We supply handling cells to plants that cut and store timber panels. They ask for a six-axis arm on its own stand, complete with a vacuum tool, cables and hoses, to move sheets between stacks and racks.

1. Carry 205 kg, tool included, at a reach of 2.80 m from the upright axis at the foot to the wrist centre.
2. Joint speeds, from the foot up: 100, 90, 90, 170, 120 and 190 °/s.
3. Pick from a stack top 0.5 m above the floor with the wrist 2 m out. Serve a rack with the wrist 2.5 m high and 2.4 m out. Swing through at least 300° at the foot.
4. Hold rough OSB sheets of 2,440 × 1,220 mm and up to 25 kg, flat or upright. Turn them one full turn either way.
5. Place a sheet's far corner within 3 mm.
6. Take other tools on an ISO 9409-1-160 flange. The arm must also fit stands already in use: eight M24 threads on an 800 mm circle, in pairs 15° apart at four corners, and two 20 mm pins on the same circle.
7. Floor plate within 1.1 m square. Arm, stand, tool and sheet together under 2,000 kg, for the plants' cranes.
8. The customer's cabinet supplies 400 V three-phase, 24 V and air at 6 bar. After a stop every joint must hold. A fitter must be able to free one joint at a time by hand. Joint positions must survive a power failure.
9. Wood dust is everywhere, and no gear oil may reach the panels.
10. 1,500 arms a year; stands and tools follow in smaller lots. This is a middle-priced product: cost matters, but so does downtime.
11. The maker is a machine shop that works iron and aluminium castings. It hobs and hardens gears but cannot grind teeth, and it buys its motors.

# The design

## What the sheets and the 205 kg ask

Two loads size the arm. The full 205 kg at full reach sizes the shoulder and elbow. The sheet is light but large, and sizes the wrist by its offset.

With the arm level, the flange lies 2.68 m from the shoulder, so the payload alone asks 205 × 9.81 × 2.68 = 5.4 kNm there. With the arm's own weight I estimate 13 kNm.

## Choosing the layout

The lower arm is 1,280 mm long. The wrist centre lies 1,189.5 mm forward of the elbow and 200 mm above it, which is 1,206 mm in a straight line. At the 85° limit of lean it reaches 320 + 1,275 + 1,206 = 2,801 mm out; an arm tube 7 mm shorter would miss the 2.80 m by 6 mm.

| Choice | Taken | Alternative, and why it loses |
|---|---|---|
| Mounting | Pedestal 980 high, shoulder 1,760 above the floor | A 300 mm stand puts the shoulder at 1,080. With the wrist at 2.5 m it then reaches only 2.36 m out, not 2.4 |
| Shoulder load | Spring balancer | Drive alone: 13 kNm against a 7 kNm reducer. Counterweight: 7.7 kNm at 0.7 m needs 1,120 kg, which breaks the 2,000 kg limit |
| Forearm roll | Spur train beside a hollow tube | A reducer on the axis must itself be hollow to pass the cables, and is one more precision unit to buy |
| Grip | Beam to one side, sheet centre 720 mm off the flange axis | A centred grip needs the wrist 720 mm further over the stack or rack |
| Suction | 72 small cells | A few large cups: one leak under a lip on rough OSB loses a whole cup |

## Taking half the weight off the shoulder

Four nested springs give 87 N/mm together. They pull on a crank of 240 mm, with 10.4 kN when the lower arm is upright. At 85° of lean the rod has moved 260 mm: 10.4 + 0.087 × 260 = 33.0 kN, at a lever of 232 mm, or 7.7 kNm. The drive keeps up to about 5.6 kNm with the arm stretched. Bent, it keeps more: with the forearm level and the lower arm at 45° the load asks 4.5 + (13 − 4.5) × sin 45° = 10.5 kNm, the springs give 18.8 kN × 0.214 m = 4.0, and 6.5 kNm is left. Axis 2 is rated for 6.7 kNm, which is too close to trust until the castings are weighed. Springs 43 mm shorter with the same coils would have 3.7 kN less preload and leave 7.3 kNm, 0.6 too much; packing those out would press them solid at full lean. The wire of the core spring is loaded highest, at full lean with 8 × 4,860 × 120 / (π × 13³) = 680 MPa in shear. The curve of the coil raises that on its inner side to 1.15 × 680 = 780 MPa. Whether it bears that, stroke after stroke, has to be worked out before the design is released. Neighbouring springs are wound in opposite hands so that their coils cannot catch.

The balancer swings in two brackets on the frame's tail. The tail is a closed box, to keep their bearings in line.

## Six drives

Axes 1, 2, 3, 5 and 6 have bought cycloidal reducers, whose main bearings also carry the next link. Motor speeds stay below the 4,500 rpm limit.

| Axis | Ratio | Motor at full speed | Rated torque | Needed |
|---|---|---|---|---|
| 1 | 205 | 3,417 rpm | 5.1 kNm | acceleration only |
| 2 | 261 | 3,915 rpm | 6.7 kNm | 6.5 kNm, estimate |
| 3 | 221 | 3,315 rpm | 5.0 kNm | 4.5 kNm, estimate |
| 4 | 128 | 3,627 rpm | 1.30 kNm | 70 kg × 9.81 × 0.84 m = 0.58 kNm |
| 5 | 158 | 3,163 rpm | 1.32 kNm | 0.58 kNm |
| 6 | 121 | 3,832 rpm | 0.66 kNm | 70 kg × 9.81 × 0.72 m = 0.49 kNm |

The last three rows take the tool at an estimated 45 kg and a 25 kg sheet. Axis 1 peaks at 2.4 × 5.12 = 12.3 kNm. On an estimated 3,800 kg m² that gives 3.2 rad/s², so full speed takes about half a second.

## Play without ground teeth

Hobbed and hardened teeth need play. On axis 1 it hardly shows, because the 41:1 reducer follows the gears: 0.24 mm at a 125 mm radius, divided by 41, is 0.16 arc minutes. Axis 4 has no reducer after its gears. Its two countershafts therefore run in eccentric sleeves, which set the two slower meshes close. The three meshes leave 1.4 arc minutes at the tube, and I estimate 0.6 more from the bearings. At the sheet's far corner, 2.0 minutes over 2.03 m is 1.2 mm.

## Holding a rough sheet

Each cell is a 24 mm hole in 20 mm foam over a 1.5 mm port, which throttles the leak of an uncovered cell. At 0.6 bar of vacuum the pull is 72 × 452 mm² × 0.06 N/mm² = 1,950 N. With friction of 0.6 that holds 1,170 N against the 245 N of an upright sheet.

## Pieces and how they are made

| Family | Material | Process, and what it asks |
|---|---|---|
| Base, frame, lower arm, arm housing, arm tube, head, balancer castings | Ductile iron | Sand cast with cores: draft, 3 mm of stock, openings to carry and empty the cores |
| Wrist body | Aluminium A356 | Sand cast. Each kilogram here costs the shoulder about 22 Nm, so iron loses; the screws go deep into the soft metal |
| Gear and wrist covers | Aluminium A356 | Gravity die cast, joint faces milled |
| Motor lids | Aluminium A380 | Pressure die cast, as 4,500 of each size a year repay the die |
| Gears and geared shafts | 16MnCr5 | Turned, hobbed, case hardened, fits ground |
| Shafts, sleeves, tool disc | 42CrMo4 | Turned; fits ground where bearings or seals run |
| Pedestal | Mild steel S235 | Cut and rolled plate, welded; the top is then faced and drilled |
| Beam and suction boxes | Aluminium 6063-T6 | Sawn extrusions |
| Cable tube and guide | PA6 | Injection moulded |

The pedestal shell is 930 mm across with a 10 mm wall. An emergency stop puts an estimated 37 kNm on it: 37 × 10⁶ / (π × 460² × 10) = 6 MPa. Its welds and floor anchors are still to be worked out.

Motors, reducers, bearings, seals, clamps, valves and ejectors are bought. The motors have oil-tight shafts, spring-applied brakes and resolvers.

## Cables, air and a dead supply

The harness rises through axis 1, lies still inside the hollow lower arm, loops freely at axes 2 and 3 and reaches the wrist through the arm tube. The tool's lines leave it at the frame and run outside, past the wrist in a 54 mm conduit held in ball joints.

Six buttons, sunk in a guard, each feed 24 V to one brake. With the supply dead they could free nobody pinned by the arm, so a 24 V battery sits on the measuring board behind them. It feeds the buttons and nothing else. At about 1 A for a brake, its 0.8 Ah last over half an hour. The measuring board feeds its charger. A warning when it is weak isn't in the model yet and must be added. A cell on the measuring board lets it go on counting the resolvers' turns when the supply fails.

## Building and servicing it

The frame, first reducer and base are joined upside down, turned over and bolted to the pedestal. The lower arm, balancer, upper arm and wrist follow as units. A press tool on the balancer's end plate pushes the rod out until its eye shaft goes in. Gauge seats in both links of every joint set the zero. The vacuum tool comes off at eight screws, and two pins find its place again.

## Check against the brief

| Need | Verdict |
|---|---|
| 205 kg | To be tested. With the lower arm at 45° axis 2 must give 6.5 of its 6.7 kNm by estimate, and holds the load only with its centre within 0.1 m of the flange. The castings must first be weighed, and the springs' endurance worked out |
| 2.80 m reach | Met: 2,801 mm at the 85° limit of lean |
| Speeds | Met without load, by the ratios and motor limit; with full load axis 2 asks about 13 kW of a 7.5 kW motor, whose heating must be worked out |
| Stack and rack | Met: at the stack the lower arm leans 77°; at 2.5 m high the wrist reaches 2.69 m |
| Swing | Met, 340° against 300° |
| Sheet grip | Met at rest by calculation, 1,170 N against 245 N; slip in fast moves has to be worked out, leakage on OSB tested |
| Full turn either way | Joint range met, ±360°, but a sheet flat at the rack would strike the arm, so it must make its full turn upright; the conduit's loop to be tested |
| Corner within 3 mm | To be tested; axis 4 uses 1.2 mm. The other axes' play and the arm's bending must be added to it first |
| Flange and stands | Met: eleven M12 on 160 mm, eight M24 in pairs on 800 mm. The pins' angle, drawn at 45°, is to be asked of the buyer |
| Floor plate | Met, 1,000 mm square against 1,100 |
| Mass | Open: 1,810 kg by estimate, 190 under the limit; the arm must be weighed |
| Supplies | Met: 400 V, 24 V and 6 bar |
| Holding, hand release, kept position | Provided; to be tested. Release needs 24 V, which a battery gives the six buttons when the supply is dead. The brakes' torque must be specified: axis 2 asks 6,500 / 261 = 25 Nm |
| Dust and oil | Gears and motors are sealed; to be tested. The ejectors need a dust filter, not in the model yet |
| 1,500 a year, middle price | Processes suit the volume; not costed. Downtime isn't shown: the life of reducers and conduit must be worked out |

Points that stay open:

- With the forearm level and the lower arm at 45°, axis 2 has only about 0.2 kNm in hand. A full load centred 0.1 m beyond the flange uses it up. If the castings weigh more than estimated, the balancer must grow.
- The full 205 kg must lie within 0.33 m of axis 6. The buyer has yet to say whether other tools keep to that.
- The long tool can meet the arm. By estimate it turns right round only while axis 5 is between −80 and +70°. A sheet flat at the rack asks 72° and, turned back toward the foot, would strike the lower arm. It must make its full turn upright, with the wrist at least 2.1 m up, before it goes to the rack.
- With the tool facing up or the wrist flipped over, the conduit can fall on the wrist and bend too tightly. Until a sprung return is added, programs must not wind axis 6 there.
- The stop pin of axis 1 bends in a crash and is then renewed; whether it stops the arm from full speed is to be worked out. Axes 4 to 6 have no end stops: they need them, or safe limits in the customer's cabinet.

design.py (build123d, millimetres) builds the pieces and their assembly, and ends with product, the parts list, where each made piece names the folder of its shop programs. Part 1 of 5:

FILE: design.py
"""Six-axis industrial arm, 205 kg at 2.80 m, on a pedestal, with a dress pack and a vacuum tool for timber sheets.

Each link has its own axes: x forward, y to the robot's left, z up, with the lower arm upright and the forearm level.
"""

import math
from bisect import bisect
from collections import namedtuple
from dataclasses import dataclass, replace
from functools import cache
from itertools import accumulate

from build123d import *


# ---------------------------------------------------------------- main sizes

PEDESTAL_HEIGHT = 980
SHOULDER_OUT, SHOULDER_UP = 320, 780
LOWER_ARM, ELBOW_UP, FOREARM, FLANGE_OUT = 1280, 200, 1189.5, 200
POSE = (69, 33, -18, -83, 68, 70)
RANGES = ((-170, 170), (-65, 85), (-180, 70), (-300, 300), (-130, 130), (-360, 360))
SPEEDS = (100, 90, 90, 170, 120, 190)
PAYLOAD = 205

IRON, CASE_STEEL, SHAFT_STEEL, MILD_STEEL = "ductile iron", "case-hardening steel 16MnCr5", "alloy steel 42CrMo4", "mild steel S235"
CAST_ALLOY, DIE_ALLOY, BAR_ALLOY, PROFILE_ALLOY, SHEET_ALLOY = (f"aluminium {grade}" for grade in ("A356", "A380", "6061-T6", "6063-T6", "5052-H32"))

STOCK = 3  # machining stock on sand castings
DIE_STOCK = 2
DRAFT = 2
PRESS, PLAY = 0.03, 0.06  # on the diameter
SHRINK_FIT = 0.09
RING_FIT, LARGE_RING_FIT = 0.012, 0.05  # of a bearing's rings: k5 on the shaft and N7 in the housing; n6 and P7 over a bore of 100
LEAD_IN = 0.8
EDGE_BREAK = 0.5
# Of two locating pins, one is a diamond pin: it bears on two lands only, and leaves the distance between the holes free. Width of a land by the pin's diameter
DIAMOND_LAND, DIAMOND_PLAY = {8: 1.6, 20: 5}, 0.015
SHEET_T, PLATE_T = 3, 6
# Reducers and gear covers lie on their machined faces in flange sealant, which has no thickness
GASKET_T, GASKET_GAP = 2, 1.6  # as cut, and as squeezed
# Cap screws are of class 12.9; they and all studs are set in thread-locking sealant
PITCH = {3: 0.5, 4: 0.7, 5: 0.8, 6: 1, 8: 1.25, 10: 1.5, 12: 1.75, 16: 2, 24: 3}
CLEARANCE = {3: 3.2, 4: 4.5, 5: 5.5, 6: 6.6, 8: 9, 10: 11, 12: 13.5, 16: 17.5, 24: 30}
HEAD = {3: 5.5, 4: 7, 5: 8.5, 6: 10, 8: 13, 10: 16, 12: 18, 16: 24}
HEAD_SEAT = {5: 10, 6: 12, 8: 15, 10: 18, 12: 22, 16: 28, 24: 50}
HEX_KEY = {3: 2.5, 4: 3, 5: 4, 6: 5, 8: 6, 10: 8, 12: 10, 16: 14}
BLIND_BOSS_D, BLIND_FLOOR = 42, 10  # of the cast boss in which a screw hole ends over an oil room
CENTRE = ((0, 0),)
# Each axis has a reamed seat in both of its links. At its zero a gauge pins the two together
GAUGE_D, GAUGE_DEPTH = 8, 12


# ---------------------------------------------------------------- places, patterns and machined features

def along_x(x, y, z, way=1):
    return Location(Plane((x, y, z), x_dir=(0, 1, 0), z_dir=(way, 0, 0)))


def along_y(x, y, z, way=1):
    return Location(Plane((x, y, z), x_dir=(1, 0, 0), z_dir=(0, way, 0)))


def along_z(x, y, z, way=1):
    return Location(Plane((x, y, z), x_dir=(1, 0, 0), z_dir=(0, 0, way)))


def up(z):
    return Pos(0, 0, z)


def spin(angle):
    return Rot(0, 0, angle)


FLIP = Rot(180, 0, 0)


def polar(r, angle, about=(0, 0)):
    return about[0] + r * math.cos(math.radians(angle)), about[1] + r * math.sin(math.radians(angle))


def circle_of(d, count, start=0):
    return tuple(polar(d / 2, start + 360 * k / count) for k in range(count))


def grid_of(xs, ys):
    return tuple((x, y) for k, x in enumerate(xs) for y in (ys if k % 2 == 0 else ys[::-1]))


def corners(x, y):
    return grid_of((-x, x), (-y, y))


def facing(point, other):
    """A place at the point, whose x looks toward the other one."""
    return Pos(*point) * spin(math.degrees(math.atan2(other[1] - point[1], other[0] - point[0])))


def from_below(points):
    return tuple((x, -y) for x, y in points)


@dataclass(frozen=True)
class Cut:
    """A machined feature. Its mouth lies in the plane "at", whose z points out of the metal."""
    name: str
    kind: str  # face, flat, rim, edge, slot, bore, seat, spigot, drill, ream or tap
    at: Location
    d: float  # of a flat or slot: twice its corner radius; of a rim: its width
    depth: float
    points: tuple = CENTRE
    core: float = 0  # the diameter that is open before the cut; of a spigot: that of the face round its foot
    lead: float = 0  # chamfer at the mouth
    size: tuple = ()  # length and width of a flat or slot; the corner circles of a rim or edge
    fine: float = 0  # pitch of a fine thread

    @property
    def pitch(self):
        return self.fine or PITCH[self.d]

    @property
    def drilled(self):
        """Depth of the hole under a thread."""
        return self.depth + 2 * self.pitch

    def places(self):
        return [self.at * Pos(x, y) for x, y in self.points]


def face(name, at, d, core=0, points=CENTRE, height=STOCK + 1):
    return Cut(name, "face", at * up(height), d, height, points, core)


def flat(name, at, length, width, cutter=63):
    return Cut(name, "flat", at * up(STOCK + 1), cutter, STOCK + 1, size=(length, width))


def bore(name, at, d, depth, core=0, lead=LEAD_IN):
    return Cut(name, "bore", at, d, depth, core=core, lead=lead)


def seat(name, at, d, height, points=CENTRE):
    return Cut(name, "seat", at * up(height), d, height, points)


def tapped_seat(name, at, m, depth, points=CENTRE, fine=0, d=26, height=4):
    return [seat(name + " seat", at, d, height, points), Cut(name, "tap", at, m, depth, points, fine=fine)]


def gauge_seat(at, depth=GAUGE_DEPTH, height=4):
    return [seat("Gauge face", at, 2 * GAUGE_D, height), Cut("Gauge seat", "ream", at, GAUGE_D, depth)]


@dataclass(frozen=True)
class Screws:
    """A set of screws. "at" lies on the tapped face, with z toward the heads."""
    name: str
    at: Location
    points: tuple
    m: int
    length: int
    grip: float

    def on(self, place, name=None):
        return replace(self, at=place * self.at, name=name or self.name)

    def tapped(self, depth=None):
        return Cut(self.name, "tap", self.at, self.m, depth or math.ceil(self.length - self.grip + 1.5 * PITCH[self.m]), self.points)

    def clear(self, over=0):
        return Cut(self.name, "drill", self.at * up(self.grip + over), CLEARANCE[self.m], self.grip + over + 1, self.points)

    def seats(self, height):
        return seat(self.name + " seat", self.at * up(self.grip), HEAD_SEAT[self.m], height, self.points)

    def heads(self):
        return [self.at * Pos(x, y, self.grip) for x, y in self.points]


def threads_of(*cuts):
    return [{"male": False, "d": c.d, "pitch": c.pitch, "from": p.position, "to": (p * up(-c.depth)).position} for c in cuts for p in c.places()]


def stud(m, z0, z1, pitch=None):
    return [{"male": True, "d": m, "pitch": pitch or PITCH[m], "from": (0, 0, z0), "to": (0, 0, z1)}]


def steps(z, *lengths, hole=0):
    """Half section of a stepped round piece that starts at z: (diameter, up to z), ..."""
    line = [(hole / 2, z)]
    for d, end in lengths:
        line += [(d / 2, z), (d / 2, end)]
        z = end
    return [*line, (hole / 2, z)]


def chamfered(profile, size=LEAD_IN, but=()):
    """The half section with a lead-in on each square outside corner, except at the radii in "but"."""
    trio = list(zip(profile[-1:] + profile[:-1], profile, profile[1:] + profile[:1]))
    sense = math.copysign(1, sum(a[0] * b[1] - a[1] * b[0] for a, b, _ in trio))
    line = []
    for a, b, c in trio:
        back, on = Vector(*a) - Vector(*b), Vector(*c) - Vector(*b)
        if b[0] not in (0, *but) and sense * on.normalized().cross(back.normalized()).Z > 0.99 and min(back.length, on.length) > 0.4:
            leg = min(size, round(0.4 * min(back.length, on.length), 1))
            line += [tuple(Vector(*b) + way.normalized() * leg)[:2] for way in (back, on)]
        else:
            line.append(b)
    return line


# ---------------------------------------------------------------- bought drives

# Servo motors with brake and resolver: flange face at z = 0, body toward +z. A DIN 3760 lip seal in the spigot keeps the gear oil out. Insides
Key = namedtuple("Key", "width height length depth")  # DIN 6885 A
MotorSize = namedtuple("MotorSize", "side flange circle screw screw_length spigot shaft socket socket_depth key rotor chamber chamber_length bearing seal lid lid_screw lid_screw_length")
MAIN = MotorSize(160, 16, 185, 12, 35, 130, 45, 28, 46, Key(8, 7, 28, 4), 90, 124, 86, (75, 16), (62, 7), 24, 5, 35)
WRIST = MotorSize(115, 12, 130, 8, 25, 80, 30, 18, 34, Key(6, 6, 18, 3.5), 60, 86, 62, (55, 13), (42, 7), 16, 4, 25)
# Torques in N m, the rated one at standstill; "rib" is the side of the raised lead channel
# Wound for 1.4 N m/A, they need 330 V at 3915 rpm, the fastest that an axis asks. Axis 2 lifts its full load at full speed with 12.6 kW, for under 2 s
Motor = namedtuple("Motor", "size length rated peak kg rib name")
MOTOR_NAME = "AC servo motor 400 V {} kW at {} rpm, {} Nm at standstill, 4500 rpm at most, with oil-tight shaft, 24 V brake, resolver, PTC thermal protector and keyed connector"
MAIN_MOTOR = Motor(MAIN, 280, 32, 90, 25, 90, MOTOR_NAME.format(7.5, 3000, 32))
WRIST_MOTOR = Motor(WRIST, 200, 11, 30, 10, 270, MOTOR_NAME.format(3, 4000, 11))
HEAD_MOTOR = Motor(WRIST, 170, 7, 20, 8, 180, MOTOR_NAME.format(2, 4000, 7))
MOTORS = (MAIN_MOTOR, MAIN_MOTOR, MAIN_MOTOR, WRIST_MOTOR, WRIST_MOTOR, HEAD_MOTOR)
MOTOR_NOSE, MOTOR_SPIGOT = 6, 4
MOTOR_CORD = 3  # of the O-ring in the flange
PLUG_WIDTH, PLUG_HEIGHT, PLUG_BACK, PLUG_SUNK, PLUG_OUT = 36, 26, 19, 8, 14
MOTOR_RIB = 5  # beyond the flange
LID_WALL = 3

# Cycloidal reducers: output face of the carrier at z = 0, motor side toward +z. Insides
Reducer = namedtuple("Reducer", "ratio carrier body flange rear hole front flange_from flange_to case_end length race kg torque")
REDUCERS = {
    1: Reducer(41, 330, 380, 450, 320, 112, 8, 62, 90, 112, 120, 14, 105, 5400),
    2: Reducer(261, 300, 335, 395, 320, 38, 10, 30, 65, 95, 140, 14, 95, 7000),
    3: Reducer(221, 245, 275, 325, 228, 38, 8, 24, 52, 78, 105, 14, 50, 5000),
    5: Reducer(41, 140, 170, 210, 136, 30, 14, 52, 68, 68, 76, 8, 14, 1400),
    6: Reducer(121, 120, 150, 190, 116, 28, 6, 20, 38, 62, 68, 8, 9, 780),
}
REDUCER_SEAL = 9
CAPPED, END_CAP_T = (2, 3, 5, 6), 8  # a cap shuts the carrier's open middle against the oil


class Bearing(namedtuple("Bearing", "bore outer width grams name")):
    @property
    def fit(self):
        return LARGE_RING_FIT if self.bore > 100 else RING_FIT

    @property
    def journal(self):
        return self.bore + self.fit

    @property
    def seat(self):
        return self.outer - self.fit


TUBE_FRONT_BEARING = Bearing(140, 190, 32, 2500, "tapered roller bearing 32928 140x190x32")
TUBE_REAR_BEARING = Bearing(120, 165, 29, 1800, "tapered roller bearing 32924 120x165x29")
BEARING_6204 = Bearing(20, 47, 14, 106, "BEARING 6204")
THIRD_BEARING = Bearing(30, 62, 16, 210, "cylindrical roller bearing NJ 206 C4 30x62x16")  # 36.5 kN static against 16.4 at peak torque; 55000 hours at rated torque
SECOND_BEARING = Bearing(20, 47, 14, 110, "cylindrical roller bearing NJ 204 C4 20x47x14")
CROSS_BEARING = Bearing(40, 80, 18, 370, "ball bearing 6208 40x80x18")
IDLER_BEARING = Bearing(25, 52, 20.6, 180, "double row ball bearing 3205 25x52x20.6")
HEAD_BEARING = Bearing(100, 140, 20, 830, "ball bearing 61920 100x140x20")
EYE_BEARING = Bearing(40, 90, 23, 750, "spherical roller bearing 21308 40x90x23")
NEEDLE_BEARING = Bearing(50, 62, 25, 160, "needle roller bearing NK 50/25 50x62x25")
Seal = namedtuple("Seal", "bore outer width")
TUBE_SEAL, SEAL_100, EYE_SEAL, CRADLE_SEAL = Seal(160, 190, 15), Seal(100, 120, 12), Seal(50, 68, 8), Seal(50, 62, 7)
CIRCLIP, CIRCLIP_GROOVE = Seal(37.5, 44.5, 1.75), 1.85  # DIN 471, 40 x 1.75
OIL_PLUG, OIL_PITCH = 16, 1.5


def motor_screws(size, place, name):
    return Screws(name, place, circle_of(size.circle, 4, 45), size.screw, size.screw_length, size.flange)


def lid_screws(size, place, name="Lid screw"):
    return Screws(name, place, corners(size.side / 2 - size.lid_screw - 6, round(size.side / 4.5)), size.lid_screw, size.lid_screw_length, size.lid)


def motor_seat(size, place, wall, hole):
    return [bore("Motor pilot", place, size.spigot, MOTOR_SPIGOT + 1, hole - 2 * STOCK), bore("Pinion way", place * up(-MOTOR_SPIGOT - 1), hole, wall, hole - 2 * STOCK, 0),
            motor_screws(size, place, "Motor screw").tapped()]


def bearing_seat(name, at, bearing, depth=None, wall=0):
    """A blind seat whose floor touches the outer ring only; "wall" is that of a sleeve round the ring."""
    depth = depth or bearing.width
    return [bore(name, at, bearing.outer + 2 * wall if wall else bearing.seat, depth), bore(name + " relief", at * up(-depth), bearing.outer - 7, 1.5, lead=0)]


def oil_holes(at, depth, points=CENTRE, height=4):
    return tapped_seat("Oil plug", at, OIL_PLUG, depth, points, OIL_PITCH, height=height)


CASE_SCREWS = {
    n: Screws(f"Axis {n} case screw", up(r.flange_from) if n == 5 else up(r.flange_to) * FLIP, circle_of(circle, count, 180 / count), m, length, r.flange_to - r.flange_from)
    for n, circle, count, m, length in ((1, 416, 24, 12, 50), (2, 367, 24, 12, 60), (3, 301, 24, 10, 45), (5, 191, 16, 8, 40), (6, 171, 16, 8, 35))
    for r in [REDUCERS[n]]}
CARRIER_SCREWS = {
    n: Screws(f"Axis {n} carrier screw", Location() if n == 5 else FLIP, circle_of(circle, count, 180 / count), m, length, grip)
    for n, circle, count, m, length, grip in ((1, 270, 16, 16, 50, 26), (2, 240, 18, 16, 55, 30), (3, 190, 20, 12, 45, 25), (5, 100, 10, 10, 80, 64), (6, 74, 8, 10, 30, 11))}

# ---------------------------------------------------------------- gears

# Each tooth is thinned by so much. Teeth are hobbed and hardened but not ground, so on fixed centres they keep more play than a robot's
BACKLASH, SET_BACKLASH = 0.12, 0.02
Teeth = namedtuple("Teeth", "module count z0 z1 backlash", defaults=[BACKLASH])
Gear = namedtuple("Gear", "teeth profile key key_d key_z")


def tip(teeth):
    return teeth.module * (teeth.count + 2)


def gear(teeth, profile, key=None, key_d=0, key_z=None, sharp=0):
    """key_z is the middle of a shaft's key seat; a wheel has a keyway right through. The diameter "sharp" keeps its edges."""
    return Gear(teeth, chamfered(profile, but=[tip(teeth) / 2, sharp / 2]), key, key_d, key_z)


def motor_pinion(size, teeth, neck):
    shank = size.socket_depth - 2
    return gear(teeth, steps(teeth.z0, (tip(teeth), teeth.z1), (neck, -MOTOR_NOSE), (size.socket + PRESS, shank - MOTOR_NOSE)), size.key, size.socket, shank / 2 - MOTOR_NOSE)


def between(a, b):
    return a.teeth.module * (a.teeth.count + b.teeth.count) / 2


def ratio(wheel, pinion):
    return wheel.teeth.count / pinion.teeth.count


def meshed(a, turn, b, toward):
    """The angle at which b meshes with a, which stands at "turn" and sees b at the angle "toward"."""
    return toward + 180 + 180 / b.teeth.count - (turn - toward) * ratio(a, b)


TUBE_KEY, WHEEL_KEY, SHORT_KEY = Key(16, 10, 40, 6), Key(8, 7, 20, 4), Key(6, 6, 14, 3.5)
AXIS_1_PINION = motor_pinion(MAIN, Teeth(2.5, 20, -75, -44), 36)
CENTRE_GEAR = gear(t := Teeth(2.5, 100, 0, 25), steps(0, (tip(t), t.z1), hole=125))
CENTRE_GEAR_SEAT, CENTRE_GEAR_SCREWS = 131, Screws("Centre gear screw", Location(), circle_of(150, 8), 8, 35, CENTRE_GEAR.teeth.z1)
# Axis 4: z runs backward from the floor of the gear case
SHAFT_SPAN, END_FLOAT = 81, 0.3  # between the bearings
# Each countershaft runs in two eccentric sleeves. They are pressed in with their marks turned alike, so far that the mesh keeps 0.04 of play: 1.4 minutes of arc at the tube in all
SLEEVE_WALL, SLEEVE_THROW = 4, 0.2
# The aluminium cover grips its sleeves twice as tightly as the iron housing, since it widens when warm. The bearings' C4 clearance takes up what the fits close
SLEEVE_ROOM_IN_IRON = SLEEVE_WALL + PRESS / 2
# The tube wheel is shrunk on and holds 3.8 kN m by friction, against 3.1 at the peak; its keys are a reserve. The lock nut sets the bearings while the wheel is hot
TUBE_WHEEL = gear(t := Teeth(3, 96, 7, 45, SET_BACKLASH), steps(0, (138, t.z0), (tip(t), t.z1), hole=115), TUBE_KEY, 115)
# The second wheel is shrunk on too, at 180 C over a chilled shaft, and its key is a reserve
SECOND_WHEEL_BORE, SECOND_WHEEL_FIT, SECOND_WHEEL_HUB = 34, 0.06, 50
THIRD_SHAFT = gear(t := Teeth(3, 18, 4, 48, SET_BACKLASH),
                   steps(-16, (THIRD_BEARING.journal, 0), (38, t.z0), (tip(t), t.z1), (44, 51), (SECOND_WHEEL_BORE + SECOND_WHEEL_FIT, 80), (THIRD_BEARING.journal, 97)), WHEEL_KEY, SECOND_WHEEL_BORE, 66)
SECOND_WHEEL = gear(t := Teeth(2, 90, 51, 75, SET_BACKLASH), steps(t.z0, (tip(t), t.z1), (SECOND_WHEEL_HUB, SHAFT_SPAN), hole=SECOND_WHEEL_BORE), WHEEL_KEY, SECOND_WHEEL_BORE)
SECOND_SHAFT = gear(t := Teeth(2, 18, 48, 78, SET_BACKLASH),
                    steps(-14, (SECOND_BEARING.journal, 0), (24 + PRESS, 27), (30, t.z0), (tip(t), t.z1), (26, SHAFT_SPAN), (SECOND_BEARING.journal, 95)), WHEEL_KEY, 24, 14)
FIRST_WHEEL = gear(t := Teeth(1.5, 96, 3, 27, 2 * SET_BACKLASH), steps(t.z0, (tip(t), t.z1), hole=24), WHEEL_KEY, 24)
AXIS_4_PINION = motor_pinion(WRIST, Teeth(1.5, 20, -62, -35, 2 * SET_BACKLASH), 24)  # 140 MPa of bending in the shank at peak torque
# Axis 5: z runs outward from the right cheek
TILT_WHEEL = gear(t := Teeth(2, 72, 28, 46), steps(t.z0, (tip(t), t.z1), hole=22), SHORT_KEY, 22)
IDLER = gear(t := Teeth(2, 80, 27, 50), [*steps(t.z0, (tip(t), t.z1), hole=IDLER_BEARING.seat)[:-1], (23, t.z1), *[(r, t.z0 + IDLER_BEARING.width) for r in (23, IDLER_BEARING.seat / 2)]])
CROSS_SHAFT = gear(t := Teeth(2, 28, 26, 50), [(0, -221.5), (2.5, -224), *steps(-224, (BEARING_6204.journal, -210), (25, -123), (28 + PRESS, -96), (36, -25), (39.8, -CROSS_BEARING.width - CIRCLIP_GROOVE),
                   (CIRCLIP.bore, -CROSS_BEARING.width), (CROSS_BEARING.journal, 0), (48, t.z0), (tip(t), t.z1))[1:]], WHEEL_KEY, 28, -109, 39.8)
BEVEL_MODULE, BEVEL_PINION, BEVEL_WHEEL, BEVEL_FACE, BEVEL_BACK = 2.5, 20, 30, 13, 44
GEARING = (REDUCERS[1].ratio * ratio(CENTRE_GEAR, AXIS_1_PINION), REDUCERS[2].ratio, REDUCERS[3].ratio,
           ratio(TUBE_WHEEL, THIRD_SHAFT) * ratio(SECOND_WHEEL, SECOND_SHAFT) * ratio(FIRST_WHEEL, AXIS_4_PINION),
           REDUCERS[5].ratio * ratio(TILT_WHEEL, CROSS_SHAFT) * BEVEL_WHEEL / BEVEL_PINION, REDUCERS[6].ratio)
EFFICIENCY = (0.78, 0.8, 0.8, 0.92, 0.76, 0.78)
RATED = [min(motor.rated * GEARING[k] * EFFICIENCY[k], REDUCERS[k + 1].torque if k + 1 in REDUCERS else math.inf) for k, motor in enumerate(MOTORS)]
OVERLOAD = 2.4  # the drives limit the current to what the gearing bears

# ---------------------------------------------------------------- pedestal and base

PEDESTAL_D, PEDESTAL_WALL = 930, 10
FOOT_PLATE, FOOT_PLATE_T, FOOT_PLATE_R, FOOT_PLATE_HOLE = 1000, 30, 40, 800
RIM_CHAMFER = 1  # on the flame-cut plates
TOP_PLATE_T, TOP_PLATE_HOLE = 42, 500
ANCHORS = Cut("Anchor hole", "drill", up(FOOT_PLATE_T), 26, FOOT_PLATE_T + 1, corners(455, 365) + corners(365, 455))
FEET = (45, 135, 225, 315)
BASE_CIRCLE, BASE_FOOT_T, WASHER_T = 800, 55, 4
BASE_BOLTS = Screws("Base bolt", Location(), tuple(polar(BASE_CIRCLE / 2, a + b) for a in FEET for b in (-7.5, 7.5)), 24, 100, BASE_FOOT_T + WASHER_T)
BASE_DOWELS, BASE_DOWEL_D, BASE_DOWEL_IN = circle_of(BASE_CIRCLE, 2, FEET[0]), 20, 25
# The top is faced and drilled after welding
TOP_PLATE_CUTS = [face("Top", up(TOP_PLATE_T), PEDESTAL_D + 10, TOP_PLATE_HOLE), BASE_BOLTS.on(up(TOP_PLATE_T)).tapped(TOP_PLATE_T + 7),
                  Cut("Guide pin", "ream", up(TOP_PLATE_T), BASE_DOWEL_D, BASE_DOWEL_IN, BASE_DOWELS)]

BASE_UNDER, BASE_DECK, BASE_TOP, BASE_WALL = 18, 165, 205, 15
BASE_HALF, BASE_FLAT = 328, 150  # half the width, and half the length of a side
BASE_FOOT = ((300, -112, 0), (448, -84, 34), (448, 84, 34), (300, 112, 0))
FOOT_RIB, FOOT_RIB_AT, FOOT_RIB_TURN, FOOT_RIB_TOP = (62, 18), (322, 95), 10, 158  # a gusset along each edge of a foot
BASE_REAR, BOX_FRONT, BOX_WIDTH = -565, -276, 340
LUG_R, LUG, LUG_TOP, LUG_ANGLES = 291, (38, 38), 208, range(-135, 136, 15)
# The lugs are cored out from below, but for those that stand on a rib and the one with the gauge seat
BASE_RIBS, DECK_UNDER, LUG_POCKET = range(-150, 151, 60), BASE_DECK - BASE_WALL - 2, (24, 14, 48)  # diameters at its mouth and its end, and its depth
CORED_LUGS = [angle for angle in LUG_ANGLES if angle and angle not in BASE_RIBS]
STOP_R, STOP_PIN_D = 250, 36
AXIS_1_SEAT = 200
REDUCER_1 = up(AXIS_1_SEAT)
PLATE_AT, CONNECTOR_PLATE, BASE_WINDOW = along_x(BASE_REAR, 0, 108, -1), (316, 166), (270, 122)
CONNECTOR_SCREWS = Screws("Connector plate screw", Location(), grid_of((-146, 0, 146), (-73, 73)), 6, 16, PLATE_T)
# The seal of axis 1 runs on a hardened and ground steel tube; the plastic tube inside it carries the cables
TUBE_FLANGE_D, TUBE_FLANGE_T, TUBE_O_RING, TUBE_REBATE, SEAL_TUBE_BORE, SEAL_TRACK = 130, 8, (125, 2), 1.5, 90, (160, 200)
SEAL_TUBE = chamfered(steps(-TUBE_FLANGE_T, (TUBE_FLANGE_D - 2 * PLAY, -TUBE_REBATE), (TUBE_O_RING[0], 0), (SEAL_100.bore + 3, SEAL_TRACK[0]), (SEAL_100.bore, SEAL_TRACK[1]), hole=SEAL_TUBE_BORE),
                      but=[TUBE_O_RING[0] / 2])
LINER_FLANGE_D, LINER_FLANGE_T = 112, 4
LINER_FLAT = Plane(Pos(LINER_FLANGE_D / 2 - 2, 0) * Rot(0, 90 - DRAFT / 2, 0))  # on the flange's rim: it keeps the gate's stub clear of the base
CABLE_TUBE = [(46, 0), (LINER_FLANGE_D / 2 - 0.2, 0), (LINER_FLANGE_D / 2 - 0.4, LINER_FLANGE_T), (SEAL_TUBE_BORE / 2 - 0.3, LINER_FLANGE_T), (42.4, 222), (38.8, 222), (41, 5), (42.5, 1.5)]
CLAMP_STUD, CLAMP_THREAD = 10, 14
BASE_CEILING = AXIS_1_SEAT - CARRIER_SCREWS[1].grip
BASE_CLAMP = along_z(-90, 0, BASE_CEILING, -1)
DRAIN, DRAIN_D = polar(94, 120), 12  # the oil of axis 1 leaves through the carrier and the base, and by a hose to the connector plate
BASE_DRAIN = tapped_seat("Oil drain", along_z(*DRAIN, BASE_CEILING, -1), OIL_PLUG, 12, fine=OIL_PITCH, d=30)
BASE_CUTS = [
    face("Foot", FLIP, 276, 0, circle_of(730, len(FEET), FEET[0])),
    CARRIER_SCREWS[1].on(REDUCER_1).seats(4), Cut("Guide pin", "ream", FLIP, BASE_DOWEL_D + 0.1, BASE_DOWEL_IN + 5, from_below(BASE_DOWELS), lead=LEAD_IN),
    face("Reducer boss", up(BASE_TOP), 390, 104), bore("Carrier pilot", up(BASE_TOP), REDUCERS[1].carrier, BASE_TOP - AXIS_1_SEAT, 104),
    bore("Seal tube seat", REDUCER_1, TUBE_FLANGE_D, TUBE_FLANGE_T, 104), bore("Cable tube seat", REDUCER_1 * up(-TUBE_FLANGE_T), LINER_FLANGE_D, LINER_FLANGE_T, 104),
    *tapped_seat("Trunk clamp", BASE_CLAMP, CLAMP_STUD, CLAMP_THREAD + 3), *BASE_DRAIN, Cut("Oil way", "drill", REDUCER_1, DRAIN_D, 14, (DRAIN,)), *gauge_seat(Pos(LUG_R, 0, LUG_TOP - 2)),
    Cut("Carrier screw", "drill", REDUCER_1, CLEARANCE[16], CARRIER_SCREWS[1].grip + 1, CARRIER_SCREWS[1].points),
    seat("Washer seat", up(BASE_FOOT_T), HEAD_SEAT[24], 4, BASE_BOLTS.points), Cut("Base bolt", "drill", up(BASE_FOOT_T), CLEARANCE[24], BASE_FOOT_T + 1, BASE_BOLTS.points),
    flat("Connector face", PLATE_AT, 500, 210), CONNECTOR_SCREWS.on(PLATE_AT).tapped()]

# ---------------------------------------------------------------- frame

ALONG_UP = Plane((0, 0, 0), x_dir=(0, 0, 1), z_dir=(0, 1, 0))  # rows: z, x from and to, y from and to, fullness, y of the parting
FRAME_FOOT, FRAME_R, GEAR_ROOM_TOP, DECK, DECK_PADS = AXIS_1_SEAT + REDUCERS[1].flange_to, 228, 373, 395, 402
COLUMN = [(345, 82, 205, -46, 105, (3, 3.5), 0), (400, 74, 258, -50, 150, (3.5, 4), 0), (470, 64, 328, -50, 180, (4, 4), 0), (560, 64, 416, -30, 184, (4.5, 4), 0),
          (660, 84, 490, -20, 176, (4.5, 4), 0), (760, 112, 522, -18, 164, (4.5, 4), 0), (800, 116, 522, -18, 160, (4.5, 4), 0)]
COLUMN_WALL = 14
AXIS_2 = along_y(SHOULDER_OUT, 0, SHOULDER_UP)
AXIS_2_SEAT, MOTOR_2_FACE = -40, 144
REDUCER_2 = AXIS_2 * up(AXIS_2_SEAT)
SHOULDER_RING = [(0, -25), (221, -25, 5), (222, 0), (214, 187, 16), (0, 187)]
SHOULDER_DISH = [(0, MOTOR_2_FACE + STOCK), (116, MOTOR_2_FACE + STOCK), (122, 136, 4), (170, 136, 20), (192, 235), (0, 235)]
SHOULDER_ROOM = [(0, -35), (207, -35), (207, 28), (200, 28), (199, 22), (164.5, 22), (164.5, 57), (174, 69), (192, 71, 6), (192, 114, 12), (125, 114), (120, 108), (30, 108), (30, 160), (0, 160)]
MOTOR_1_ANGLE, MOTOR_1_TURN = 135, 180
MOTOR_1 = spin(MOTOR_1_ANGLE) * Pos(between(CENTRE_GEAR, AXIS_1_PINION), 0, DECK_PADS) * spin(MOTOR_1_TURN)
MOTOR_2 = AXIS_2 * up(MOTOR_2_FACE) * spin(180)
TAIL = ((-338, 18, 20), (-338, -458, 20), (-120, -458, 40), (125, -180, 0), (-190, 80, 0), (-260, 18, 40))  # carries the balancer
# The tail is a closed box, which keeps the cradle's two bearings in line. Its core is borne and emptied through holes in the floor
TAIL_UNDER, TAIL_WALL, TAIL_FLOOR, TAIL_CEILING = 305, 18, 14, GEAR_ROOM_TOP - 6
TAIL_ROOT_R, TAIL_CORNER_R, TAIL_EDGE_R = 12, 10, 6
TAIL_HOLES, TAIL_HOLE_D = ((-255, -170), (-240, -350), (-80, -300)), 70
BALANCER_Y, ANCHOR_X, ANCHOR_Z, CRANK = -220, -370, 690, 240
CRADLE_SPAN, CRADLE_FOOT, CRADLE_FOOT_X = 185, (190, 90, 26), -235
CRADLE_SCREWS = Screws("Cradle screw", Pos(CRADLE_FOOT_X, BALANCER_Y, DECK_PADS), tuple((x + 5, y + s) for s in (-CRADLE_SPAN, CRADLE_SPAN) for x, y in corners(68, 28)), 16, 45, CRADLE_FOOT[2] - 2)
BOARD_AT, BOARD_COVER, BOARD_WINDOW = along_y(188, 196, 505), (196, 146), (156, 106)
BOARD_COVER_SCREWS = Screws("Board cover screw", Location(), grid_of((-87, 0, 87), (-63, 63)), 6, 16, SHEET_T)
FRAME_EYE, FRAME_EYE_D = (165, 612), 38  # x and z of the spare cable hole in the left side, which is plugged
FRAME_INLET, FRAME_INLET_D = (45, 520), 64  # y and z of the cable hole in the back
INLET_PLACES, CORED_FIT = circle_of(36, 8), 2  # rubber overfills a cored hole by so much
GAUGE_LUG, GAUGE_LUG_Y, GAUGE_R = (64, 70), (-24, 58), 242  # on top of the shoulder
FRAME_CLAMP = Pos(-20, -250, DECK - 3) * spin(-50)
CLAMP_PAD = 40  # a cast pad beside the parting
COLUMN_CLAMP = Location(Plane((62, 0, 610), x_dir=(0, 0, 1), z_dir=(-1, 0, 0))) * Rot(-DRAFT, 0, 0) * Pos(0, CLAMP_PAD / 2)
# Axis 1 is filled through the deck until the oil stands at the plug in the side
FRAME_OIL = [oil_holes(up(DECK - 1), 28, ((-85, -135),)), oil_holes(AXIS_2 * up(135), 28, circle_of(276, 2, 90), 6), oil_holes(along_y(0, FRAME_R - 2, 350), 30)]
FRAME_SEAL = up(GEAR_ROOM_TOP - 1)
# The stop pin sits in its lug at its full section. It bears the drive's peak at 520 MPa
STOP_PIN_AT, STOP_SHANK, STOP_SEAT, STOP_LUG_R = along_z(STOP_R, 0, FRAME_FOOT, -1), 46, 80, 44
STOP_GROOVE, STOP_GROOVE_D, STOP_SCREW, STOP_SCREW_LENGTH = (-54, -42), 40, 10, 25
STOP_PIN = chamfered(steps(-STOP_SEAT, (STOP_SHANK - PLAY, STOP_GROOVE[0]), (STOP_GROOVE_D, STOP_GROOVE[1]), (STOP_SHANK - PLAY, 70), (STOP_PIN_D, 112)))
STOP_SCREW_AT = along_x(STOP_R + STOP_GROOVE_D / 2 + STOP_SCREW_LENGTH, 0, FRAME_FOOT - sum(STOP_GROOVE) / 2)
FRAME_HOLES = [Cut("Stop pin screw", "tap", STOP_SCREW_AT, STOP_SCREW, STOP_SCREW_LENGTH + 3), Cut("Harness clamp", "tap", COLUMN_CLAMP, CLAMP_STUD, CLAMP_THREAD + 3)]
FRAME_CUTS = [
    face("Foot", along_z(0, 0, FRAME_FOOT, -1), 2 * FRAME_R + 6, 374), face("Stop lug", STOP_PIN_AT, 2 * STOP_LUG_R + 24, STOP_SHANK - 2 * STOCK),
    bore("Reducer pilot", along_z(0, 0, FRAME_FOOT, -1), REDUCERS[1].body, 28, 374), CASE_SCREWS[1].on(REDUCER_1).tapped(), bore("Stop pin", STOP_PIN_AT, STOP_SHANK, STOP_SEAT, STOP_SHANK - 2 * STOCK),
    bore("Seal seat", FRAME_SEAL * FLIP, SEAL_100.outer, SEAL_100.width, 108, 0), face("Motor pad", MOTOR_1, 228, 60), *motor_seat(MAIN, MOTOR_1, 28, 66),
    *[flat("Cradle pad", Pos(CRADLE_FOOT_X, BALANCER_Y + s, DECK_PADS), CRADLE_FOOT[0] + 12, CRADLE_FOOT[1] + 12, 20) for s in (-CRADLE_SPAN, CRADLE_SPAN)],
    CRADLE_SCREWS.tapped(), *FRAME_OIL[0], *tapped_seat("Harness clamp", FRAME_CLAMP, CLAMP_STUD, 22),
    face("Reducer seat", REDUCER_2 * up(REDUCERS[2].flange_to) * FLIP, 404, 329), bore("Reducer pilot", REDUCER_2 * up(REDUCERS[2].flange_to) * FLIP, REDUCERS[2].body, 38, 329), CASE_SCREWS[2].on(REDUCER_2).tapped(),
    face("Motor pad", MOTOR_2, 244, 60), *motor_seat(MAIN, MOTOR_2, 33, 66), *FRAME_OIL[1], *FRAME_OIL[2],
    *gauge_seat(along_y(0, FRAME_R - 2, FRAME_FOOT + 16)), *gauge_seat(along_y(SHOULDER_OUT, GAUGE_LUG_Y[0] + 2, SHOULDER_UP + GAUGE_R, -1), GAUGE_LUG_Y[1] - GAUGE_LUG_Y[0]),
    flat("Board pad", BOARD_AT, 360, 170), BOARD_COVER_SCREWS.on(BOARD_AT).tapped()]

# ---------------------------------------------------------------- lower arm

ARM_PARTING, ARM_WALL, HUB_WALL = -215, 8, 10
ARM_ROWS = [(z, -half + lean, half + lean, outer, inner, n, ARM_PARTING) for z, half, lean, outer, inner, n in (
    (-200, 200, 0, -285, -66, 4.5), (60, 198, 0, -305, -66, 4.5), (200, 178, 4, -350, -76, 4.5), (370, 154, 8, -378, -146, 4.5), (560, 143, 6, -378, -183, 4.5),
    (860, 142, 0, -348, -183, 4.5), (1000, 146, 0, -320, -178, 4.5), (1130, 156, 0, -286, -152, 4.5), (1240, 163, 0, -262, -143, 4.5), (1444, 164, 0, -256, -142, 4.5))]
ARM_ENDS = dict(start=(200, "z"), end=(164, "z"))
AXIS_3_SEAT, PILOT = -135, 5
ARM_FOOT, ARM_HEAD = along_y(0, 0, 0), along_y(0, 0, LOWER_ARM)
FOOT_HUB_R, HEAD_HUB_R, FOOT_WELL_R, HEAD_WELL_R = 172, 140, 146, 118
ARM_HOLES, ARM_HOLE = (546, 1010), (58, 100)  # oval holes in the inner face, through which the harness clamps are reached
ARM_WAYS, ARM_WAY_D, ARM_GROMMET_T = (along_z(0, -250, 140), along_z(0, -222, LOWER_ARM - 110, -1)), 80, 28  # from each hub's well into the arm
CRANK_ANGLE = math.degrees(math.atan2(ANCHOR_Z - SHOULDER_UP, ANCHOR_X - SHOULDER_OUT))
CRANK_AT = along_y(polar(CRANK, CRANK_ANGLE)[0], BALANCER_Y, polar(CRANK, CRANK_ANGLE)[1])
FORK_GAP, FORK_HALF, FORK_R, FORK_SLOT_R, EYE_PIN = 64, 62, 54, 125, 50
# End stops: an abutment cast on the lower arm has a damper on each flank, which a lug on the next link squeezes against it; the screws carry no blow
# r and y: the dampers' middle; flanks: degrees forward of the arm's line; size: of a damper, outward, along the axis, and thick; ends: the next link's turn toward each flank
Stop = namedtuple("Stop", "at r y flanks size ends lug")
SHOULDER_STOP = Stop(ARM_FOOT, 256, -52, (-22, 22), (70, 45, 36), (-RANGES[1][0], -RANGES[1][1]), ((213, 0, 6), (294, 0, 6), (286, 48, 12), (184, 82, 6)))
ELBOW_STOP = Stop(ARM_HEAD, 211, -135, (117, 133), (44, 36, 30), RANGES[2][::-1], ((180, 0, 8), (238, 0, 8), (226, 58, 12), (168, 58, 8)))
STOP_MARGIN, DAMPER_FOOT = 1, 6  # degrees beyond the range; the damper's steel base
ARM_CLAMPS = [along_y(0, y, z) * spin(-90) for y, z in zip((-345, -288), ARM_HOLES)]
ARM_BACK_CLAMP = Location(Plane((-152, ARM_PARTING, 640), x_dir=(0, 0, 1), z_dir=(-1, 0, 0))) * Rot(DRAFT, 0, 0) * Pos(0, -CLAMP_PAD / 2)
EARTH_WASHER_T, EARTH_LUG_T, EARTH_LUG_TAIL = 0.7, 1, 18
ARM_EARTH_SCREW = Screws("Arm earth screw", along_y(78, AXIS_2_SEAT - CARRIER_SCREWS[2].grip, 0, -1) * spin(180), CENTRE, 6, 12, EARTH_WASHER_T + EARTH_LUG_T)


def damper_places(stop):
    """On the abutment's flanks, which lean by the draft."""
    return [stop.at * spin(angle - 90) * Pos(stop.r, 0, ARM_PARTING) * Rot(side * DRAFT, 0, 0) * along_y(0, 0, stop.y - ARM_PARTING, side) for side, angle in zip((-1, 1), stop.flanks)]


def damper_screws(stop, name="Damper screw"):
    return Screws(name, Location(), circle_of(stop.size[0] - 22, 2), 6, 16, DAMPER_FOOT)


def lug_places(stop):
    """At the next link's parting, about its axis: the side, and a place whose x lies in the lug's face."""
    face_out = stop.size[2] + ARM_PARTING * math.tan(math.radians(DRAFT))
    return [(side, spin(angle - end + side * STOP_MARGIN - 90) * Pos(0, side * face_out)) for side, angle, end in zip((-1, 1), stop.flanks, stop.ends)]


def lug_tip(stop):
    return stop.y - stop.size[1] / 2 + 2


ELBOW_GAUGE = 31  # degrees forward of the arm's line
LOWER_ARM_HOLES = [*[damper_screws(stop).on(place).tapped() for stop in (SHOULDER_STOP, ELBOW_STOP) for place in damper_places(stop)], Cut("Dress clamp", "tap", ARM_BACK_CLAMP, CLAMP_STUD, CLAMP_THREAD + 12)]
LOWER_ARM_CUTS = [
    *[cut for n, at, y, r in ((2, ARM_FOOT, AXIS_2_SEAT, FOOT_HUB_R), (3, ARM_HEAD, AXIS_3_SEAT, HEAD_HUB_R)) for cut in (
        face("Hub", at * up(y + PILOT), 2 * r + 8, 100), bore("Carrier pilot", at * up(y + PILOT), REDUCERS[n].carrier, PILOT, 100),
        Cut("Carrier screw", "drill", at * up(y), CLEARANCE[CARRIER_SCREWS[n].m], CARRIER_SCREWS[n].grip + 4, CARRIER_SCREWS[n].points))],
    face("Fork", CRANK_AT * up(FORK_HALF), 72, 44), *[cut for at in ARM_CLAMPS for cut in tapped_seat("Harness clamp", at, CLAMP_STUD, CLAMP_THREAD + 3)],
    *gauge_seat(along_y(0, SHOULDER_STOP.y + SHOULDER_STOP.size[1] / 2 - 2, GAUGE_R)), *gauge_seat(ARM_HEAD * Pos(*polar(HEAD_HUB_R, ELBOW_GAUGE - 90), -250) * FLIP, height=8),
    seat("Earth seat", ARM_EARTH_SCREW.at, 46, 4), ARM_EARTH_SCREW.tapped(),
    *[replace(screws.seats(4), core=CLEARANCE[screws.m]) for screws in (CARRIER_SCREWS[2].on(ARM_FOOT * up(AXIS_2_SEAT)), CARRIER_SCREWS[3].on(ARM_HEAD * up(AXIS_3_SEAT)))],
    face("Fork", CRANK_AT * FLIP * up(FORK_HALF), 72, 44), bore("Eye shaft", CRANK_AT * FLIP * up(FORK_HALF), EYE_PIN, 2 * FORK_HALF + 1, 44)]

# ---------------------------------------------------------------- balancer: z runs from the trunnions to the eye. Inside

# The springs give 87 N/mm, from 10.4 kN upright to 33 kN at full lean. With the payload they leave the drive 6.5 kN m at most, when the forearm is level and the lower arm at 45 degrees
BALANCER_R, BALANCER_WALL, BALANCER_REAR, BALANCER_FRONT, SPRING_SEAT, TRUNNION_FACE = 145, 10, -190, 348, 312, 158
GUIDE_D, GUIDE_LENGTH, ROD_D, BUSH = 80, 150, 50, Seal(50, 55, 40)
Spring = namedtuple("Spring", "wire outer coils free hand")
# Ends closed and ground, which leaves the gaps of EN 13906-1 at full lean; shot peened and preset. They are wound right and left in turn, so that their coils cannot catch
SPRINGS = {"Outer spring": Spring(23, 264, 6.25, 608, "right"), "Middle spring": Spring(19, 213, 8, 623, "left"),
           "Inner spring": Spring(16, 170, 9.75, 603, "right"), "Core spring": Spring(13, 133, 12.75, 598, "left")}
# Each spring stands a step further forward than the one round it: the piston's steps centre their bores, and the housing's steps their outsides
SPRING_STEP, SPRING_PLAY = 5, 1
SPRING_LEVELS = {name: k * SPRING_STEP for k, name in enumerate(SPRINGS)}
CORE_SEAT = SPRING_SEAT + SPRING_LEVELS["Core spring"]
SPRING_CUPS = [(spring.outer / 2 + SPRING_PLAY, SPRING_SEAT + SPRING_LEVELS[name] + z) for name, spring in SPRINGS.items() for z in (-SPRING_STEP, 0)]
BALANCER_SKIN = [(0, BALANCER_REAR - STOCK), (157, BALANCER_REAR - STOCK), (157, BALANCER_REAR + 30, 6), (BALANCER_R, BALANCER_REAR + 45, 10),
                 (BALANCER_R, 338, 22), (74, 344, 3), (70, BALANCER_FRONT + STOCK), (0, BALANCER_FRONT + STOCK)]
BALANCER_ROOM = [(0, BALANCER_REAR - 20), (BALANCER_R - BALANCER_WALL, BALANCER_REAR - 20), (BALANCER_R - BALANCER_WALL, SPRING_SEAT - 20), *SPRING_CUPS, (GUIDE_D / 2 - STOCK, CORE_SEAT),
                 (GUIDE_D / 2 - STOCK, BALANCER_FRONT + 20), (0, BALANCER_FRONT + 20)]
END_PLATE_D, END_PLATE_T, PRESS_HOLE, PRESS_COVER_D, VENT_D = 314, 12, 70, 120, 8
END_PLATE_AT = along_z(0, 0, BALANCER_REAR, -1)
END_PLATE_SCREWS = Screws("End plate screw", Location(), circle_of(292, 8, 22.5), 10, 30, END_PLATE_T)
PRESS_COVER_SCREWS = Screws("Press cover screw", Location(), circle_of(96, 4, 45), 6, 12, SHEET_T)
END_PLATE_CUTS = [END_PLATE_SCREWS.clear(), PRESS_COVER_SCREWS.on(up(END_PLATE_T)).tapped(END_PLATE_T + 2), Cut("Press tool", "tap", up(END_PLATE_T), 10, END_PLATE_T + 3, circle_of(96, 4))]
GUIDE_SCREWS = Screws("Guide screw", Location(), circle_of(108, 6), 8, 25, 12)
GUIDE_SLEEVE = chamfered([(BUSH.outer / 2, -GUIDE_LENGTH), (38, -GUIDE_LENGTH), (38, -26), (GUIDE_D / 2 - PLAY / 2, -24), (GUIDE_D / 2 - PLAY / 2, 0), (65, 0), (65, GUIDE_SCREWS.grip), (BUSH.outer / 2, GUIDE_SCREWS.grip),
                   (BUSH.outer / 2, GUIDE_SCREWS.grip - BUSH.width), (26, GUIDE_SCREWS.grip - BUSH.width), (26, BUSH.width - GUIDE_LENGTH), (BUSH.outer / 2, BUSH.width - GUIDE_LENGTH)])
TRUNNIONS = [along_y(0, way * TRUNNION_FACE, 0, way) for way in (1, -1)]
TRUNNION_RACE, THRUST_T = Seal(45, NEEDLE_BEARING.bore, 40), 2  # the trunnions are cast on, and bend at 49 MPa; each carries a hardened ring
BALANCER_CUTS = [face("Rear", END_PLATE_AT, 330, 268), END_PLATE_SCREWS.on(END_PLATE_AT).tapped(),
                 face("Guide boss", up(BALANCER_FRONT), 152, 74), bore("Guide", up(BALANCER_FRONT), GUIDE_D, BALANCER_FRONT - CORE_SEAT + 1, 74), GUIDE_SCREWS.on(up(BALANCER_FRONT)).tapped(),
                 *[cut for at in TRUNNIONS for end in [at * up(TRUNNION_RACE.width)]
                   for cut in (face("Trunnion end", end, 60), Cut("Trunnion", "spigot", end, TRUNNION_RACE.bore + RING_FIT, TRUNNION_RACE.width, core=112, lead=LEAD_IN))]]
# The rod's pieces have z = 0 at the middle of the eye
EYE_R, EYE_HALF, EYE_NECK, ROD_THREAD, PISTON_HUB, PISTON_FACE = 58, 23, 92, 24, -599, -634
PISTON_BACK = -629  # under the nut
PISTON_ROD = chamfered(steps(PISTON_BACK - 25, (ROD_THREAD, PISTON_HUB - 6), (19.5, PISTON_HUB), (ROD_D - PLAY, -EYE_NECK), (19.5, 6 - EYE_NECK), (ROD_THREAD, 30 - EYE_NECK)), 1.2)
ROD_STUDS = stud(ROD_THREAD, 6 - EYE_NECK, 30 - EYE_NECK) + stud(ROD_THREAD, PISTON_HUB - 6, PISTON_BACK - 25)
SPRING_SPIGOTS = [(spring.outer / 2 - spring.wire - SPRING_PLAY, PISTON_FACE + SPRING_LEVELS[name] + z) for name, spring in SPRINGS.items() for z in (0, SPRING_STEP)]
PISTON = chamfered([(12.25, PISTON_BACK), (36, PISTON_BACK), (40, PISTON_BACK - 14), (132, PISTON_BACK - 14), (132, PISTON_FACE), *SPRING_SPIGOTS,
                    (40, SPRING_SPIGOTS[-1][1]), (34, PISTON_HUB), (12.25, PISTON_HUB)])
EYE_THREAD = Cut("Rod", "tap", along_x(-EYE_NECK, 0, 0, -1), ROD_THREAD, 35)  # the eye is drawn with its bore along z
EYE_CUTS = [face("Side", along_z(0, 0, -EYE_HALF, -1), 210, 62), face("Side", up(EYE_HALF), 210, 62), bore("Bearing seat", up(EYE_HALF), EYE_BEARING.seat, EYE_HALF + EYE_BEARING.width / 2, 62),
            bore("Seal seat", up(-EYE_BEARING.width / 2), EYE_SEAL.outer, 13, 62, 4), flat("Neck", EYE_THREAD.at, 110, 70, 20), EYE_THREAD]
EYE_COVER = chamfered([(38, 11.5), (45 + PRESS / 2, 11.5), (45 + PRESS / 2, 15), (42.6, 15), (42.6, 19), (45 + PRESS / 2, 19), (45 + PRESS / 2, EYE_HALF), (EYE_SEAL.outer / 2, EYE_HALF), (EYE_SEAL.outer / 2, 14), (38, 14)], 0.4)

# The shaft is pressed into the outer lug only. It slides through the bearing, whose inner ring the screw clamps between its shoulder and a sleeve
EYE_SHAFT = chamfered(steps(-FORK_HALF - 8, (64, -FORK_HALF), (EYE_PIN + PRESS, -EYE_BEARING.width / 2), (EYE_BEARING.bore - PLAY / 2, FORK_HALF - 1)))
EYE_SLEEVE_END = FORK_HALF + 0.3
EYE_SLEEVE = chamfered(steps(EYE_BEARING.width / 2, (EYE_PIN - PLAY / 2, EYE_SLEEVE_END), hole=EYE_BEARING.bore))
EYE_WASHER_D, EYE_WASHER_T = 66, 6
EYE_SCREW = Screws("Eye shaft screw", up(FORK_HALF - 1), CENTRE, 16, 35, EYE_SLEEVE_END + EYE_WASHER_T - FORK_HALF + 1)
# A cradle bracket is drawn with its bore along z and its foot toward -y
CRADLE_HALF, CRADLE_HUB_R, CRADLE_WEB = CRADLE_SPAN - TRUNNION_FACE - THRUST_T, 52, 22
CRADLE_SOLE = along_y(CRADLE_FOOT_X - ANCHOR_X, DECK_PADS - ANCHOR_Z, 0)
CRADLE_HOLES = replace(CRADLE_SCREWS, at=CRADLE_SOLE, points=tuple((x, y + CRADLE_SPAN) for x, y in CRADLE_SCREWS.points[:4]))
CRADLE_CUTS = [face("Hub", along_z(0, 0, -CRADLE_HALF, -1), 112, 56), face("Hub", up(CRADLE_HALF), 112, 56), bore("Bearing seat", up(CRADLE_HALF), NEEDLE_BEARING.seat, 2 * CRADLE_HALF + 1, 56),
               *[Cut(name, "flat", Pos(CRADLE_SOLE.position) * along_z(0, y, way * (CRADLE_FOOT[1] / 2 + 1), way), 20, depth, size=(CRADLE_FOOT[0] + 30, 24))
                 for way in (1, -1) for name, y, depth in (("Sole", -12, 48), ("Screw land", CRADLE_SCREWS.grip + 12, 32))],
               Cut("Cradle screw", "drill", CRADLE_SOLE * FLIP, CLEARANCE[16], CRADLE_FOOT[2], CRADLE_HOLES.points)]

# ---------------------------------------------------------------- arm housing and tube

AXIS_3, AXIS_4 = along_y(0, 0, 0), along_x(0, 0, ELBOW_UP)
REDUCER_3, MOTOR_3_FACE = AXIS_3 * up(AXIS_3_SEAT), 12
MOTOR_3 = AXIS_3 * up(MOTOR_3_FACE) * spin(180)
HOUSING_FRONT, FRONT_BEARING_X, CASE_FRONT, MOTOR_4_FACE, CASE_FLOOR, CASE_REAR, COVER_T = 160, 105, -226, -222, -255, -334, 38
ELBOW_DRUM = [(0, -120), (182, -120, 4), (186, 0), (178, 8), (0, 8)]
ELBOW_ROOM = [(0, -135), (170, -135), (170, -80), (164.5, -80), (163.5, -86), (134.5, -86), (134.5, -49), (120, -42), (120, -24), (30, -24), (30, 25), (0, 25)]
ELBOW_HOLLOW = [(110, -50), (168, -50, 8), (168, -10, 8), (124, -10, 4), (118, -26), (110, -26)]
BARREL = [(0, -235), (146, -235), (146, -229), (112, -222, 22), (110, -170, 60), (98, -120, 60), (98, 50, 60), (114, 95, 30), (114, HOUSING_FRONT + STOCK, 8), (0, HOUSING_FRONT + STOCK)]
BARREL_ROOM = [(0, -270), (79.5, -270), (79.5, -229), (75, -229), (75, -150), (68, -120), (68, 80), (87, 98), (87, FRONT_BEARING_X + STOCK), (92, FRONT_BEARING_X + STOCK), (92, 180), (0, 180)]
GEAR_CASE = along_x(CASE_FLOOR, 0, ELBOW_UP, -1)  # its x is the robot's left, its y points down
CASE_OUTLINE = ((0, 0, 174), (332, -68, 58), (332, 92, 58))  # x, y and radius of each corner
THIRD_ANGLE, SECOND_ANGLE, MOTOR_4_ANGLE = -4, -12, 80
THIRD_AT = polar(between(TUBE_WHEEL, THIRD_SHAFT), THIRD_ANGLE)
SECOND_AT = polar(between(SECOND_WHEEL, SECOND_SHAFT), SECOND_ANGLE, THIRD_AT)
THIRD_SEAT, SECOND_SEAT = ((x, y + SLEEVE_THROW) for x, y in (THIRD_AT, SECOND_AT))
MOTOR_4_AT = polar(between(FIRST_WHEEL, AXIS_4_PINION), MOTOR_4_ANGLE, SECOND_AT)
MOTOR_4 = GEAR_CASE * Pos(*MOTOR_4_AT, CASE_FLOOR - MOTOR_4_FACE) * FLIP * spin(180)
GEAR_COVER_AT = GEAR_CASE * up(CASE_FLOOR - CASE_REAR)
CASE_RIM = 11


def rim_points(outline, inset, angles, per_side):
    """Points "inset" inside a belt-shaped outline: at the given angles on each corner, and evenly along each straight."""
    points = []
    for a, b, turns, count in zip(outline, outline[1:] + outline[:1], angles, per_side):
        points += [polar(a[2] - inset, t, a) for t in turns]
        p, q = (Vector(polar(c[2] - inset, tangent_angle(a, b), c)) for c in (a, b))
        points += [tuple(p + (q - p) * ((k + 1) / (count + 1)))[:2] for k in range(count)]
    return tuple(points)


def tangent_angle(a, b):
    """Direction from the middle of circle a to where the outer tangent to circle b touches it."""
    return math.degrees(math.atan2(b[1] - a[1], b[0] - a[0]) - math.acos((a[2] - b[2]) / math.dist(a[:2], b[:2])))


GEAR_COVER_SCREWS = Screws("Gear cover screw", Location(), rim_points(CASE_OUTLINE, CASE_RIM, (range(90, 290, 32), (-75, -10), (10, 85)), (3, 1, 3)), 8, 25, 12)
COVER_DOWELS, COVER_DOWEL_D, COVER_DOWEL_IN = rim_points(CASE_OUTLINE, CASE_RIM, ((170,), (), (48,)), (0, 0, 0)), 8, 12
TOP_PAD, TOP_PAD_SIZE = Pos(-50, 0, ELBOW_UP + 114), (190, 110)
TOP_CLAMP, DRUM_CLAMP = TOP_PAD * Pos(50, 0) * spin(-80), along_y(-145, 7, -40) * spin(-60)
DRUM_CLAMP_HOLE = tapped_seat("Harness clamp", DRUM_CLAMP, CLAMP_STUD, CLAMP_THREAD + 3)
ELBOW_CLAMP = TOP_PAD * Pos(-35, -38) * spin(180)
BRACKET_AT = along_y(75, MOTOR_3_FACE, -112)
BRACKET_SCREWS = Screws("Dress bracket screw", Location(), ((-40, 0), (40, 0)), 10, 20, PLATE_T)
HOUSING_OIL = oil_holes(AXIS_3 * up(7), 24, (polar(146, 125), polar(146, 0)))
